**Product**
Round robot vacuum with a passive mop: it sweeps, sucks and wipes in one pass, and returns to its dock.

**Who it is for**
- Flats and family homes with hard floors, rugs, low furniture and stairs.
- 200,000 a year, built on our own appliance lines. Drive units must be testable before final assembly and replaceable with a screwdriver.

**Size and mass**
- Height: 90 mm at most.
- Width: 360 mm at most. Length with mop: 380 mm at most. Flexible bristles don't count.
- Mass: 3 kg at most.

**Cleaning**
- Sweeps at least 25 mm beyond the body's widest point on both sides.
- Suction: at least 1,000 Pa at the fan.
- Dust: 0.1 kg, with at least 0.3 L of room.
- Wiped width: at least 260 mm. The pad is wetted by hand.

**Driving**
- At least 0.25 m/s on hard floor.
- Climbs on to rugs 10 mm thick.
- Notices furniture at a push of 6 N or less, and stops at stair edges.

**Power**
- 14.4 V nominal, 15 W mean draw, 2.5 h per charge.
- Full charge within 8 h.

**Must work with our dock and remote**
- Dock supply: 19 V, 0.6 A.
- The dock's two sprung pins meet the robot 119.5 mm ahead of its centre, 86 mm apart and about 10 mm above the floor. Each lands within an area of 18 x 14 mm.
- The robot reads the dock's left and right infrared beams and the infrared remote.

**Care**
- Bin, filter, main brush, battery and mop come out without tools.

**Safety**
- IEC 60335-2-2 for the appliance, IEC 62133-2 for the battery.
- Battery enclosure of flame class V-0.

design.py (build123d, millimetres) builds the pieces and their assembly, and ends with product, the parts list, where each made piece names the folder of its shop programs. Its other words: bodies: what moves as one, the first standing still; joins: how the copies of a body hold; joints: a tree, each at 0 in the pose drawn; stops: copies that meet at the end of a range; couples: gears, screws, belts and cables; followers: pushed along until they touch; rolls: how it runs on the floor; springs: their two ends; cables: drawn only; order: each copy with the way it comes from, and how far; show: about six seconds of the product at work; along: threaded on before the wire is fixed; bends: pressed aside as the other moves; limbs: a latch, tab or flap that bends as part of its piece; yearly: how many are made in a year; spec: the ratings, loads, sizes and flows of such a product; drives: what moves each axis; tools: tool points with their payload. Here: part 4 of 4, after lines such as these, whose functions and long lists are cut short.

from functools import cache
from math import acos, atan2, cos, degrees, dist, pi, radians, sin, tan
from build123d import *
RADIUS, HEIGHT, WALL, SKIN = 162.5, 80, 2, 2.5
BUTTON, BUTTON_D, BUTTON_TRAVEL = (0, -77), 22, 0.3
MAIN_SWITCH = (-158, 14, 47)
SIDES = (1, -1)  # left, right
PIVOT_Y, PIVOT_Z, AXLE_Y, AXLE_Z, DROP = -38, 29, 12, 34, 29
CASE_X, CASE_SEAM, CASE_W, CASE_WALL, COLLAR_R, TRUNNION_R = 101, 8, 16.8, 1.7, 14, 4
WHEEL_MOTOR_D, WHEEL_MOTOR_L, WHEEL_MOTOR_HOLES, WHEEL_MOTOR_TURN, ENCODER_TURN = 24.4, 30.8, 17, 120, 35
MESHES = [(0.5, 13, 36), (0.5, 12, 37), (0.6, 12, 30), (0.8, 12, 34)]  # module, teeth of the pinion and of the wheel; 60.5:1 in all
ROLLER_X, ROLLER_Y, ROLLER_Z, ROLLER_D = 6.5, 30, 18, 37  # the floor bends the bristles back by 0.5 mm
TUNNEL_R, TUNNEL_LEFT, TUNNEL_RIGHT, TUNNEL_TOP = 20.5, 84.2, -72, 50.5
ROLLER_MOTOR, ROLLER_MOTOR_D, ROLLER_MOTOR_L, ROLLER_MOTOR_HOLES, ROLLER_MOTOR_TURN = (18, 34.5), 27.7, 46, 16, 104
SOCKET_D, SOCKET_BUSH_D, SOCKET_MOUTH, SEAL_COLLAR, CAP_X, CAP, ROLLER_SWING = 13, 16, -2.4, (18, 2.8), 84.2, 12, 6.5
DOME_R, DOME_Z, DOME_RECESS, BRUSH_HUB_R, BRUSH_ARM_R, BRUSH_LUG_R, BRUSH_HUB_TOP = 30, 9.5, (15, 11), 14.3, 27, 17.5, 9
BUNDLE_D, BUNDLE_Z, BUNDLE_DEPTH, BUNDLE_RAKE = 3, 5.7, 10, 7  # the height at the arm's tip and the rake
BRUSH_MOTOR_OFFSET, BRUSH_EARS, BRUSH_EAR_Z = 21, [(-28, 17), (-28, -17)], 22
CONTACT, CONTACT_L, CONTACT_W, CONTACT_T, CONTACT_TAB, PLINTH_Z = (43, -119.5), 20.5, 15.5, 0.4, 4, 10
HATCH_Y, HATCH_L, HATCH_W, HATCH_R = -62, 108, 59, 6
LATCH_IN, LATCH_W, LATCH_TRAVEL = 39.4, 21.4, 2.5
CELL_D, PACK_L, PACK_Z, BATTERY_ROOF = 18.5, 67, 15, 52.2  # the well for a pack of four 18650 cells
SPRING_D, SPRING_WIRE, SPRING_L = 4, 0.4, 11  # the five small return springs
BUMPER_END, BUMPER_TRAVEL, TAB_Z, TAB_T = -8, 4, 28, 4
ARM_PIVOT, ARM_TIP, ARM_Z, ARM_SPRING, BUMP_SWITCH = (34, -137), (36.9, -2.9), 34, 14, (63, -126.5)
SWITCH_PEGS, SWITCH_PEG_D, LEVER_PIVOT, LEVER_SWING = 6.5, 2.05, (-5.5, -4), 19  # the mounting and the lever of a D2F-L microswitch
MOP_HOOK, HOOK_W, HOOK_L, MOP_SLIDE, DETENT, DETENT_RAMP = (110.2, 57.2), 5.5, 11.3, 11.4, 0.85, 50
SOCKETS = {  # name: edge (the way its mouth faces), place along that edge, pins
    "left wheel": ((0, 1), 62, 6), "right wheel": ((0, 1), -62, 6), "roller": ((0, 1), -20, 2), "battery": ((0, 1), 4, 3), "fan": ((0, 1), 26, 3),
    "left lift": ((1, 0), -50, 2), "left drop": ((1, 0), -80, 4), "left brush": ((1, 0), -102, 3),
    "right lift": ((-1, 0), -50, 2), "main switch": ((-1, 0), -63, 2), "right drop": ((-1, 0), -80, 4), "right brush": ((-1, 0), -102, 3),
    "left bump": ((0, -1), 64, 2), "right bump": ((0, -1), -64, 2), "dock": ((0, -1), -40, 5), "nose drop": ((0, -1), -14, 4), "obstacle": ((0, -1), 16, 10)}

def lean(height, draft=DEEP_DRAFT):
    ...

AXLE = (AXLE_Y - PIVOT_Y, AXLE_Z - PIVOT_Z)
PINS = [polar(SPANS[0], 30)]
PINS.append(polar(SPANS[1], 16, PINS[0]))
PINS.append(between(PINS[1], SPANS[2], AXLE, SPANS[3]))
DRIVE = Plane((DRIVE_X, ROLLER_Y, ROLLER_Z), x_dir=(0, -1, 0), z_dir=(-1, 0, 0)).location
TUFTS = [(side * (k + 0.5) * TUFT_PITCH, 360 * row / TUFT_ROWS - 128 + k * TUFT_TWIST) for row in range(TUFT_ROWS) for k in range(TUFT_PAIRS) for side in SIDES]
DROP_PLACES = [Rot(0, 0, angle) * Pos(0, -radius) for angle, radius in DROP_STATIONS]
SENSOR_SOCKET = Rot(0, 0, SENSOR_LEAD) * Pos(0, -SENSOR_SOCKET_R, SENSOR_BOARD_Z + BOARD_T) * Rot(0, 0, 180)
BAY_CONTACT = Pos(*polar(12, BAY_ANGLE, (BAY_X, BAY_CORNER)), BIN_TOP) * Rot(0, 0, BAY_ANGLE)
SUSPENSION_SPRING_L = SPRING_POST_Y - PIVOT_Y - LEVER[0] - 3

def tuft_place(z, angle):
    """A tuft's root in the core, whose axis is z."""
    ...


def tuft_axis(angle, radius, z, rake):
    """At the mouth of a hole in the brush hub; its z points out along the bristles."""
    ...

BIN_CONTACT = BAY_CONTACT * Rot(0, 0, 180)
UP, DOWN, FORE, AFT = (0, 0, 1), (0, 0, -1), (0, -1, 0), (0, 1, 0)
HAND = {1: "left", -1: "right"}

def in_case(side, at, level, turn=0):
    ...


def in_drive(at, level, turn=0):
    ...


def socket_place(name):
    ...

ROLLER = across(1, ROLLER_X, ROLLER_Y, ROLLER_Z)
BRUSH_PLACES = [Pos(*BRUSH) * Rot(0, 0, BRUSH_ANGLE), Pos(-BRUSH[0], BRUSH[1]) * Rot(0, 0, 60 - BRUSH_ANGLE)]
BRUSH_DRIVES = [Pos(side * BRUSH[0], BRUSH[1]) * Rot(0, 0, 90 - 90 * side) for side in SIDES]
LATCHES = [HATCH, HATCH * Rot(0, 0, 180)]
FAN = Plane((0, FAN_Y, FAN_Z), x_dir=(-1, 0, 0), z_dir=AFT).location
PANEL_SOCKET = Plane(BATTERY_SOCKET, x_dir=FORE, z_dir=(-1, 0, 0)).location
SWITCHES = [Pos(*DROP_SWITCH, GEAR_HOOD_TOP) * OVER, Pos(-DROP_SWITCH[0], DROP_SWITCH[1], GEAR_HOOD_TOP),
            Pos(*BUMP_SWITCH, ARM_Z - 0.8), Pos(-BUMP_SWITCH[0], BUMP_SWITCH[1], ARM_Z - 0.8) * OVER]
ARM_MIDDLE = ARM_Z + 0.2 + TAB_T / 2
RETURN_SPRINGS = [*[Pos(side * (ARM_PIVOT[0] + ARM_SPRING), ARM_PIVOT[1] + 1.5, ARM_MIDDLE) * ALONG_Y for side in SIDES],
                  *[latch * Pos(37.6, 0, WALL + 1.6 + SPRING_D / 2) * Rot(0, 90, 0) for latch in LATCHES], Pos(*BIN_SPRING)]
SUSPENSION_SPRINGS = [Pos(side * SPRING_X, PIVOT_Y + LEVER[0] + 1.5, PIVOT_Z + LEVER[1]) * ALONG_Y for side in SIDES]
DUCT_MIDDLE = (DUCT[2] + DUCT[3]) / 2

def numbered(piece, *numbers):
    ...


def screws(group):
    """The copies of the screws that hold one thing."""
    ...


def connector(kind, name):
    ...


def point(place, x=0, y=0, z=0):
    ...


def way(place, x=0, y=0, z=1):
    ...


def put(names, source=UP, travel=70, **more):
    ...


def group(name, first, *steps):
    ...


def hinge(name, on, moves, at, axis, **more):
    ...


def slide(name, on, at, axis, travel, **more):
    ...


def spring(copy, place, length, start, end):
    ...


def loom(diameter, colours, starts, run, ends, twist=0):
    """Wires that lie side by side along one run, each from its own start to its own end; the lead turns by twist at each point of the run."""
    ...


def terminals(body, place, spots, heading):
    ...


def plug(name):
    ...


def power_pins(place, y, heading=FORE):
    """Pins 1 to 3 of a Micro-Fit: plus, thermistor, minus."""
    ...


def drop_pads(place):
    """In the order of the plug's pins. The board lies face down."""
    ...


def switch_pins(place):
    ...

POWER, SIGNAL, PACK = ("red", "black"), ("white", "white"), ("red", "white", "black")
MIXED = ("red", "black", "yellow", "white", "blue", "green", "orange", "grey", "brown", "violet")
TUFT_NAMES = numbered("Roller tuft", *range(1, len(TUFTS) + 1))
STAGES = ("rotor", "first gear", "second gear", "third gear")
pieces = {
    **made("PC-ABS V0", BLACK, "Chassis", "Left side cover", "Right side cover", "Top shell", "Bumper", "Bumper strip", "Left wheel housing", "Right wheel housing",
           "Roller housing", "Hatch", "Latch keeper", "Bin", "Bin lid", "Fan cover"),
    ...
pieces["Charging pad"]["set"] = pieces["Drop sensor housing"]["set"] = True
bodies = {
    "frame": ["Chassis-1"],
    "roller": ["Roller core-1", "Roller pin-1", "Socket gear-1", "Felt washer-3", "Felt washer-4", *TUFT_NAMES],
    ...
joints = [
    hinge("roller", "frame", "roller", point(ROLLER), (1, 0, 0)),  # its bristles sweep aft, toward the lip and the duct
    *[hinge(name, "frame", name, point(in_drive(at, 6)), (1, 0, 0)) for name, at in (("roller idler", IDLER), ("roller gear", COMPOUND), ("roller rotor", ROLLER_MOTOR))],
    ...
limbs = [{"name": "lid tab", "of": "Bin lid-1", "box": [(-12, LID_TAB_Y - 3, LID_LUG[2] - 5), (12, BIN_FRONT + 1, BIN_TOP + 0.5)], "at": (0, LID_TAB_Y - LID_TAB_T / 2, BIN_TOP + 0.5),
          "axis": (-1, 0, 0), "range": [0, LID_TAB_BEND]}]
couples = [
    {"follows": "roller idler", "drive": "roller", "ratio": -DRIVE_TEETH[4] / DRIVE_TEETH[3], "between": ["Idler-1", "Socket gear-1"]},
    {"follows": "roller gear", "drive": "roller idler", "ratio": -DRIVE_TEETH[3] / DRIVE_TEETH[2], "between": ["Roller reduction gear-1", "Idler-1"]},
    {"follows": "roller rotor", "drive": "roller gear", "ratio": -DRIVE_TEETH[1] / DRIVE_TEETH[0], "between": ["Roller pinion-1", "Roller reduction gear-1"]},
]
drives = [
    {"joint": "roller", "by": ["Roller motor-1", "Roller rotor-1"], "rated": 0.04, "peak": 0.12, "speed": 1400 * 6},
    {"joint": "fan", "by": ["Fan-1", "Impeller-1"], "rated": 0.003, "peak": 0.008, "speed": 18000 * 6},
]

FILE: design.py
joins = [
    # Bumper, strip, window and obstacle board are changed as one module.
    ["Bumper-1", "Bumper strip-1", "weld"], ["Window-1", "Bumper-1", "glue"], ["Bumper band-1", "Bumper-1", "glue"],
    ["Socket 10-2", "Obstacle board-1", "solder"], ["Plug 10-2", "Socket 10-2", "press"],
    # The pinions are pressed onto their motors' knurls, flush with the shafts' ends; all gears are greased. Each bush is oil filled and fluted, and lies between the floor of its seat and a gear or shoulder.
    ["Roller pinion-1", "Roller rotor-1", "press"], ["Socket bush-1", "Drive case-1", "press"], ["Bush-5", "Drive lid-1", "press"], ["Bush-6", "End cap-1", "press"],
    ["Gear pin-7", "Drive case-1", "press"], ["Gear pin-8", "Drive case-1", "press"], ["Duct seal-1", "Roller housing-1", "glue"],
    ["Roller core-1", "Roller pin-1", "overmould"], ["Felt washer-3", "Roller core-1", "glue"], ["Felt washer-4", "Roller core-1", "glue"],
    *[[tuft, "Roller core-1", "press"] for tuft in TUFT_NAMES],  # each tuft is folded round a wire staple that bites into its hole
    ["Guard-1", "Chassis-1", "snap"], ["Lip-1", "Guard-1", "press"],
    ["Caster stem-1", "Caster cup-1", "press"], ["Caster axle-1", "Caster cup-1", "snap"],
    *[[f"Drop sensor housing-{k}", "Chassis-1", "press"] for k in (1, 2, 3)], *[[f"Drop sensor housing-{k}", f"Drop sensor board-{k}", "stake"] for k in (1, 2, 3)],
    ["Battery-1", "Chassis-1", "press"],  # it is only snug between ribs, and the hatch's pad carries it
    ["Battery socket-1", "Chassis-1", "snap"], ["Battery pad-1", "Hatch-1", "glue"], ["Tact switch-1", "Main board-1", "solder"], ["Main switch-1", "Right side cover-1", "snap"],
    *[[connector("Socket", name), "Main board-1", "solder"] for name in SOCKETS],
    # The plugs hold by their friction locks and come out by hand
    *[[connector("Plug", name), connector("Socket", name), "press"] for name in SOCKETS], ["Plug 3-2", "Battery socket-1", "press"],
    ["Spring contact-1", "Chassis-1", "press"], ["Contact plate-1", "Bin-1", "press"], ["Lid seal-1", "Bin lid-1", "glue"], ["Filter seal-1", "Filter frame-1", "glue"], ["Fan seal-1", "Fan-1", "glue"],
    ["Pleated filter-1", "Filter frame-1", "press"],  # its card rim is pushed in and pulled out by hand
    ["Mop holder-1", "Chassis-1", "snap"], ["Pad binding-1", "Mop pad-1", "sew"],
    *[[f"Hook tape-{k}", "Mop holder-1", "glue"] for k in (1, 2, 3)], *[[f"Loop tape-{k}", "Mop pad-1", "sew"] for k in (1, 2, 3)],
]
springs = [spring("Return spring-5", RETURN_SPRINGS[4], SPRING_L, "bin", "bin latch")]
stops = [{"joint": "bumper.slide", "at": at, "between": ["Bumper strip-1", "Guide bush-1"]} for at in (0, BUMPER_TRAVEL)]
followers, bends, wheel_steps, arm_steps, brush_steps = [], [], [], [], []

# The pack gives 14.4 V, 1 A on average, 2.5 A with all drives at their rating and 4.8 A with all at their peak. It comes by 7 A plugs and 0.5 mm2 wires,
# a slow 5 A fuse and a power transistor, whose gate the main switch works, to the rail of the motors.
# The dock's 19 V at 0.6 A comes by the two pads to a charger chip, which holds 0.5 A and 16.8 V by itself; the controller only enables it, and reads the pack ahead of the switch.
# From either, through a diode each, a step-down converter makes 5 V at 0.3 A for the sensors' lamps, and a regulator 3.3 V at 0.1 A for the controller.
# Wheels (0.1 A running, held to 0.6 A): an H-bridge each; six wires carry the motor, the encoder's supply and its two pulses.
# Roller (0.25 A running, 0.55 A rated, held to 1.5 A): an H-bridge, whose shunt tells of a jam; two wires.
# Fan (0.4 A, 0.5 A, 1.3 A as it starts) and brushes (0.04 A, 0.08 A, 0.33 A stalled): a low-side switch each, with a diode; two wires each. A shunt tells of a stalled brush.
# The motors of wheels and brushes are pulsed down to their 12 V.
# Drop sensors (four wires), obstacle board (ten, with the dock's two receivers and the remote's), bump and lift switches (two each) go to the controller's inputs.
# The button stops all drives through the controller; the main switch cuts their supply.
# The right brush's motor has its wires the other way round from the left one's, so that the brushes turn against each other.
cables = [
    *loom(1.3, POWER, plug("roller"), [(-17, -14, 61), (-15, 2, 61)], terminals("frame", in_drive(ROLLER_MOTOR, -ROLLER_MOTOR_L), [(-5, 7, 0), (5, 7, 0)], UP)),
    *loom(1.5, PACK, power_pins(socket_place("battery"), -7.4), [(12, -14, 58), (34, -18, 50), (53, -34, 47), (54, -50, 50), (47, -60, 54.5)], power_pins(PANEL_SOCKET, 16.9)),
    # The pack's lead is 130 mm long and lies beside it, so that the pack is lifted out before it is unplugged.
    *loom(1.5, PACK, power_pins(PANEL_SOCKET, -7.4), [(41, HATCH_Y + 12, 21), (33, HATCH_Y + 23, 19.7), (0, HATCH_Y + 23, 19.7), (-33, HATCH_Y + 23, 19.7), (-42, HATCH_Y + 17, 19.7)],
          terminals("frame", Pos(-PACK_L / 2, HATCH_Y + 11, 19.7), [(0, y, 0) for y in (-1.6, 0, 1.6)], (1, 0, 0))),
    *loom(1.3, POWER, plug("fan")[::2], [(40, -12, 63), (86, 20, 62), (104, 48, 64), (111.5, 64, 66)], terminals("frame", BAY_CONTACT, [(x, -4.5, -4) for x in (2.5, -2.5)], AFT)),
    *loom(1.3, POWER, terminals("bin", BIN_CONTACT, [(x, -4.5, -4) for x in (-2.5, 2.5)], FORE), [(99.5, 90, 65), (100, 104, 64), (99, 119, 64), (89, 128.5, 64), (60, 136, 61), (24, 139, 58)],
          terminals("bin", FAN, [(-9.9, 9.9, z) for z in (30.5, 27.5)], (1, -1, 0))),
    *loom(1.3, ("red", "red"), plug("main switch"), [(-115, -67, 58), (-140, -47, 52), (-149, -15, 47)], terminals("frame", Pos(*MAIN_SWITCH), [(10.5, -1.8, z) for z in (3, -3)], AFT)),
    *loom(1.2, ["red"], plug("dock")[:1], [(-40, -130, 55), (-36, -123, 38)], [("frame", (9 - CONTACT[0], CONTACT[1], PLINTH_Z + WALL + CONTACT_T), DOWN)]),
    *loom(1.2, ["black"], plug("dock")[-1:], [(-32, -130, 56), (-10, -127, 48), (20, -123, 40), (33, -119.5, 30)], [("frame", (CONTACT[0] - 9, CONTACT[1], PLINTH_Z + WALL + CONTACT_T), DOWN)]),
    *loom(0.8, MIXED, plug("nose drop"), [(-11, -134, 58), (-4, -138.5, 46), (0, -144.5, 37)], drop_pads(DROP_PLACES[0]), twist=60),
    *loom(0.8, MIXED, plug("obstacle"), [(16, -134, 59), (17, -133, 51), (23, -120, 48), (35, -113, 48)], terminals("bumper", SENSOR_SOCKET, [(x, -2.5, 2.4) for x in range(-9, 10, 2)], AFT)),
]

for n, side in zip((1, 2), SIDES):
    hand, out, inward = HAND[side], (side, 0, 0), (-side, 0, 0)
    arm, case, lid, housing = f"{hand} arm", f"{hand.title()} gear case-1", f"{hand.title()} gear lid-1", f"{hand.title()} wheel housing-1"
    gears = [f"Wheel pinion-{n}", f"Reduction gear-{n}", f"Second gear-{n}", f"Third gear-{n}", f"Output gear-{n}"]
    pins, bundles = numbered("Gear pin", *range(3 * n - 2, 3 * n + 1)), numbered("Bristle bundle", *range(3 * n - 2, 3 * n + 1))
    train = [f"{hand} {stage}" for stage in (*STAGES, "wheel")]
    bodies |= {
        arm: [case, lid, f"Wheel motor-{n}", f"Encoder board-{n}", f"Bush-{n}", f"Bush-{n + 2}", *pins, *screws(f"{hand} case"), *screws(f"{hand} motor")],
        train[0]: [f"Wheel rotor-{n}", gears[0]], train[1]: [gears[1]], train[2]: [gears[2]], train[3]: [gears[3]],
        train[4]: [f"Tyre-{n}", f"Wheel hub-{n}", f"Wheel shaft-{n}", gears[4], *screws(f"{hand} hub")],
        f"{hand} brush": [f"Brush hub-{n}", f"Brush output-{n}", f"Brush screw-{n}", f"Short tuft-{n}", *bundles],
        f"{hand} bumper arm": [f"Bumper arm-{n}"],
        f"{hand} lift lever": [f"Switch lever-{n}"], f"{hand} bump lever": [f"Switch lever-{n + 2}"],
        f"{hand} latch": [f"Hatch latch-{n}"]}
    joints += [
        hinge(f"{hand} suspension", "frame", arm, point(in_case(side, (0, 0), CASE_SEAM)), (-1, 0, 0), range=[0, DROP], lifted=True),
        *[hinge(name, arm, name, point(in_case(side, at, CASE_SEAM)), (1, 0, 0)) for name, at in zip(train, [(0, 0), *PINS, AXLE])],
        hinge(f"{hand} brush", "frame", f"{hand} brush", point(BRUSH_PLACES[n - 1], z=20), (0, 0, -side)),
        hinge(f"{hand} bumper arm", "frame", f"{hand} bumper arm", (side * ARM_PIVOT[0], ARM_PIVOT[1], ARM_MIDDLE), (0, 0, side), range=[0, 6.5]),
        *[hinge(f"{hand} {kind} lever", "frame", f"{hand} {kind} lever", point(place, *LEVER_PIVOT, 2.9), way(place), range=[0, LEVER_SWING]) for kind, place in zip(("lift", "bump"), SWITCHES[n - 1::2])],
        slide(f"{hand} latch", "hatch", point(LATCHES[n - 1], LATCH_IN + 7, 0, WALL), inward, LATCH_TRAVEL)]
    couples += [{"follows": train[k], "drive": train[k + 1], "ratio": -MESHES[k][2] / MESHES[k][1], "between": gears[k:k + 2]} for k in (3, 2, 1, 0)]
    drives += [{"joint": f"{hand} wheel", "by": [f"Wheel motor-{n}", f"Wheel rotor-{n}"], "rated": 0.2, "peak": 0.5, "speed": 80 * 6},
               {"joint": f"{hand} brush", "by": [f"Brush motor-{n}", f"Brush output-{n}"], "rated": 0.03, "peak": 0.08, "speed": 150 * 6}]
    joins += [[gears[0], f"Wheel rotor-{n}", "press"], [f"Bush-{n}", case, "press"], [f"Bush-{n + 2}", lid, "press"], *[[pin, case, "press"] for pin in pins],
              [gears[4], f"Wheel shaft-{n}", "press"], [f"Tyre-{n}", f"Wheel hub-{n}", "overmould"],
              [case, housing, "snap"], [lid, housing, "snap"],  # collar and trunnion spring into the hood's open rings, and turn freely in them
              *[[tuft, f"Brush hub-{n}", "press"] for tuft in (*bundles, f"Short tuft-{n}")],  # stapled like the roller's tufts
              [f"Charging pad-{n}", "Chassis-1", "stake"],  # its two tabs are folded over inside
              [f"Microswitch-{n}", housing, "press"], [f"Microswitch-{n + 2}", "Chassis-1", "press"],
              [f"Felt washer-{n}", "Chassis-1", "glue"], [f"Latch keeper-{n}", "Hatch-1", "weld"]]
    springs += [spring(f"Suspension spring-{n}", SUSPENSION_SPRINGS[n - 1], SUSPENSION_SPRING_L, arm, "frame"),
                spring(f"Return spring-{n}", RETURN_SPRINGS[n - 1], SPRING_L, f"{hand} bumper arm", "frame"),
                spring(f"Return spring-{n + 2}", RETURN_SPRINGS[n + 1], SPRING_L, "hatch", f"{hand} latch")]
    stops += [{"joint": f"{hand} suspension", "at": 0, "between": [case, housing]}, {"joint": f"{hand} suspension", "at": DROP, "between": [case, "Chassis-1"]}]
    followers += [{"joint": f"{hand} {name}", "between": pair, "toward": -1} for name, pair in (
        ("bumper arm", [f"Bumper arm-{n}", "Bumper-1"]), ("bump lever", [f"Switch lever-{n + 2}", f"Bumper arm-{n}"]), ("lift lever", [f"Switch lever-{n}", case]))]
    bends += [[bundle, f"Tyre-{n}"] for bundle in bundles]
    encoder = in_case(side, (0, 0), -WHEEL_MOTOR_L - 4, ENCODER_TURN)
    run = lambda *points: [(side * x, y, z) for x, y, z in points]
    cables += [
        *loom(1, ("red", "black", "red", "black", "white", "blue"), plug(f"{hand} wheel"), run((63, -17, 59), (65, -13, 49)), terminals(arm, encoder, [(17, y, 0) for y in range(5, -6, -2)], (-1, 0, 0))),
        *loom(0.8, SIGNAL, plug(f"{hand} lift"), run((94, -44, 62), (94, -24, 60), (96, -9, 57), (103, -5, 56)), switch_pins(SWITCHES[n - 1])[::-side]),
        *loom(0.8, MIXED, plug(f"{hand} drop"), run((110, -76, 57), (131, -57, 44)), drop_pads(DROP_PLACES[n]), twist=-60 * side),
        *loom(1, POWER, plug(f"{hand} brush")[::2], run((98, -100, 60), (104, -88, 55)), terminals("frame", BRUSH_DRIVES[n - 1], [(1 - BRUSH_MOTOR_OFFSET, side * y, 50.8) for y in (-8, 8)], (-1, 0, 0))),
        *loom(0.8, SIGNAL, plug(f"{hand} bump"), run((66, -126.5, 57), (70, -123, 47), (71, -116, 42), (66, -111, 37.5)), switch_pins(SWITCHES[n + 1])[::side])]
    wheel_steps += [
        group(f"{hand} output", f"Wheel shaft-{n}", put(gears[4], out, 30)),
        group(f"{hand} lid", lid, put(f"Bush-{n + 2}", inward, 15)),
        group(f"{hand} wheel", f"Wheel hub-{n}", put(f"Tyre-{n}", out, 25)),  # the tyre is moulded on, not pushed on
        group(f"{hand} motor", [f"Wheel motor-{n}", f"Wheel rotor-{n}", f"Encoder board-{n}"], put(gears[0], out, 10)),
        group(arm, case, put(f"@{hand} motor", inward, 15), put(screws(f"{hand} motor"), out, 15), put([f"Bush-{n}", *pins], out, 20),
              *[put(gear, out, 20) for gear in gears[1:4]], put(f"@{hand} output", out, 20), put(f"@{hand} lid", out, 35), put(screws(f"{hand} case"), inward, 15),
              put(f"@{hand} wheel", out, 25), put(screws(f"{hand} hub"), out, 15)),
        group(f"{hand} module", housing, put([f"Microswitch-{n}", f"Switch lever-{n}"], UP, 20), put(f"@{arm}", DOWN, 55), put(f"Suspension spring-{n}", UP, 20)),
        put(f"@{hand} module", UP, 80), put(screws(f"{hand} hood"))]
    arm_steps += [put([f"Microswitch-{n + 2}", f"Switch lever-{n + 2}"]), put(f"Bumper arm-{n}"), put(f"Return spring-{n}")]
    brush_steps += [
        group(f"{hand} brush", f"Brush hub-{n}", *[put(bundle, way(BRUSH_PLACES[n - 1] * tuft_axis(120 * k, BRUSH_ARM_R, BUNDLE_Z, BUNDLE_RAKE)), 15) for k, bundle in enumerate(bundles)],
              put(f"Short tuft-{n}", way(BRUSH_PLACES[n - 1] * Rot(0, 0, 60), 1, 0, 0), 10)),
        put(f"@{hand} brush", DOWN, 20), put(f"Brush screw-{n}", DOWN, 20)]

RIGHT, LEFT = (-1, 0, 0), (1, 0, 0)
building = [
    put(numbered("Charging pad", 1, 2), DOWN, 15),
    put(numbered("Drop sensor window", *range(1, 7))),
    *[step for k in (1, 2, 3) for step in (group(f"drop sensor {k}", f"Drop sensor board-{k}", put(f"Drop sensor housing-{k}", DOWN, 10)), put(f"@drop sensor {k}"))],
    put("Battery socket-1", DOWN, 45),
    group("caster roller", "Caster roller-1", put("Caster axle-1", LEFT, 30)),
    group("caster", "Caster cup-1", put("@caster roller", DOWN, 25)),
    put("@caster", DOWN, 35), put("Caster stem-1"),
    put(numbered("Felt washer", 1, 2)), put(["Brush motor-1", "Brush output-1"]), put(["Brush motor-2", "Brush output-2"]), put(screws("brush motors")),
    *wheel_steps,
    group("end cap", "End cap-1", put("Bush-6", RIGHT, 10)),
    group("roller", "Roller core-1", put("Roller pin-1", LEFT, 170),  # the core is moulded on, not pushed on
          *[put(TUFT_NAMES[k:k + 2], way(ROLLER * tuft_place(*TUFTS[k])), 16) for k in range(0, len(TUFTS), 2)],
          put("Felt washer-3", RIGHT, 20), put("Felt washer-4", LEFT, 15), put("@end cap", LEFT, 10)),
    group("drive lid", "Drive lid-1", put("Bush-5", LEFT, 15)),
    group("roller motor", ["Roller motor-1", "Roller rotor-1"], put("Roller pinion-1", RIGHT, 10)),
    group("roller drive", "Drive case-1", put("@roller motor", LEFT, 10), put(screws("roller motor"), RIGHT, 15), put(["Socket bush-1", "Gear pin-7", "Gear pin-8"], RIGHT, 20),
          put("Roller reduction gear-1", RIGHT, 20), put("Socket gear-1", RIGHT, 20), put("Idler-1", RIGHT, 20), put("@drive lid", RIGHT, 15), put(screws("drive lid"), RIGHT, 15)),
    group("roller module", "Roller housing-1", put("Duct seal-1", AFT, 10), put("@roller drive", RIGHT, 50), put(screws("drive"), RIGHT, 20)),
    put("@roller module"), put(screws("roller module")),
    *arm_steps, put(numbered("Guide bush", 5, 6)), put(screws("bumper arms")),
    put("Left side cover-1", LEFT, 40),
    group("right side", "Right side cover-1", put("Main switch-1", RIGHT, 20)), put("@right side", RIGHT, 40), put(screws("side covers"), DOWN, 20),
    group("bumper shell", "Bumper-1", put("Window-1", AFT, 80), put("Bumper band-1", FORE, 150)),
    group("obstacle board", "Obstacle board-1", put("Socket 10-2", UP, 10), put("Plug 10-2", way(SENSOR_SOCKET, *FORE), 7)),
    group("bumper", "Bumper strip-1", put("@obstacle board", UP, 10), put("Sensor hood-1", UP, 15), put(screws("sensor board"), UP, 20), put("@bumper shell", UP, 35)),
    put("@bumper", FORE, 160), put(numbered("Guide bush", 1, 2, 3, 4)), put(screws("bumper")),
    put("Spring contact-1", UP, 20),
    group("main board", "Main board-1", put([connector("Socket", name) for name in SOCKETS], UP, 10), put(["Tact switch-1", "Tact plunger-1"], UP, 10)),
    put("@main board", UP, 30), put(screws("main board"), UP, 25),
    *[put([connector("Plug", name) for name in SOCKETS if SOCKETS[name][0] == edge], (*edge, 0), 8) for edge in ((0, 1), (1, 0), (-1, 0), (0, -1))],
    group("fan", ["Fan-1", "Impeller-1"], put("Fan seal-1", FORE, 10)),
    group("filter", "Filter frame-1", put("Mesh-1", AFT, 20), put("Foam filter-1", AFT, 20), put("Pleated filter-1", AFT, 20), put("Filter seal-1", AFT, 10)),
    group("bin lid", "Bin lid-1", put("Lid seal-1", DOWN, 10)),
    group("bin", "Bin-1", put("@fan"), put("Contact plate-1", UP, 15), put("Return spring-5", UP, 20), put("Bin latch-1", UP, 25), put("@filter"), put("@bin lid", UP, 20),
          put("Fan cover-1", UP, 25), put(screws("fan cover"), DOWN, 65)),
    put("@bin", AFT, 120),
    group("top", "Top shell-1", put("Button-1", UP, 20), put("Top cover-1", UP, 15), put(screws("cover"), DOWN, 25)),
    put("@top", UP, 30), put(screws("shell"), DOWN, 65),
    *brush_steps,
    group("guard", "Guard-1", put("Lip-1", UP, 15)), put("Plug 3-2", DOWN, 35), put("Battery-1", DOWN, 45),
    group("hatch", "Hatch-1", put(numbered("Hatch latch", 1, 2), UP, 10), put(numbered("Return spring", 3, 4), UP, 10), put(numbered("Latch keeper", 1, 2), UP, 10), put("Battery pad-1", UP, 10)),
    group("pad", "Mop pad-1", {"put": ["Pad binding-1"], "in_place": "wound"}, put(numbered("Loop tape", 1, 2, 3), UP, 10)),  # the binding is folded round the edge as it is sewn
    group("mop", "Mop holder-1", put(numbered("Hook tape", 1, 2, 3), DOWN, 10), put("@pad", DOWN, 10)),
]
# The hatch goes on from below with its latches held in; here the body is lowered over it
order = [
    *[step for step in building if "group" in step], group("body", "Chassis-1", *[step for step in building if "put" in step]),
    {"put": ["@hatch"]},
    put("@body", UP, 55, aside={"Hatch latch-1": (-LATCH_TRAVEL, 0, 0), "Hatch latch-2": (LATCH_TRAVEL, 0, 0)}),
    # The roller goes peg first into its socket and is swung up; the mop's hooks go up through their slots and slide forward.
    {"put": ["@roller"], "turn": {"at": point(DRIVE, z=0.9), "axis": AFT, "angle": ROLLER_SWING}, "path": [(8.2, 0, -lean(8.2, ROLLER_SWING)), (0, 0, -30)]},
    put("@guard", DOWN, 20), {"put": ["@mop"], "path": [(0, MOP_SLIDE, 0), (0, 0, -12)]}]

product = {
    "name": "Robot vacuum with mop",
    "yearly": 200000,
    "pieces": pieces,
    "bodies": bodies,
    "joins": joins,
    "joints": joints,
    "stops": stops,
    "limbs": limbs,
    "couples": couples,
    "followers": followers,
    "bends": bends,
    "springs": springs,
    "drives": drives,
    "cables": cables,
    "order": order,
    "rolls": {"along": FORE, "wheels": [["left wheel", "Tyre-1"], ["right wheel", "Tyre-2"], ["caster roller", "Caster roller-1"]]},
    "tools": [{"on": "Bin-1", "at": (0, 75, 30), "payload_kg": 0.1}],
    "show": [
        {"move": {"button": BUTTON_TRAVEL}, "seconds": 0.3},
        {"move": {"button": 0, "left brush": 180, "right brush": 180, "roller": 360, "fan": 720}, "seconds": 0.6},
        {"move": {"roll": 300, "left brush": 1260, "right brush": 1260, "roller": 2520, "fan": 5040}, "seconds": 3, "steady": True},
        {"move": {"bumper.slide": BUMPER_TRAVEL}, "seconds": 0.3},
        {"move": {"bumper.slide": 0, "roll": 180, "caster": 180, "left brush": 1800, "right brush": 1800, "roller": 3600, "fan": 7200}, "seconds": 1.8}],
    "spec": {"size": [None, None, HEIGHT], "grams": 2600, "volts": 14.4, "watts": 15, "run_hours": 2.5,
             "flows": [{"of": "air", "in": (ROLLER_X, ROLLER_Y + TUNNEL_R - 2, DUCT_MIDDLE), "out": (50, 145, 47)}]},
}
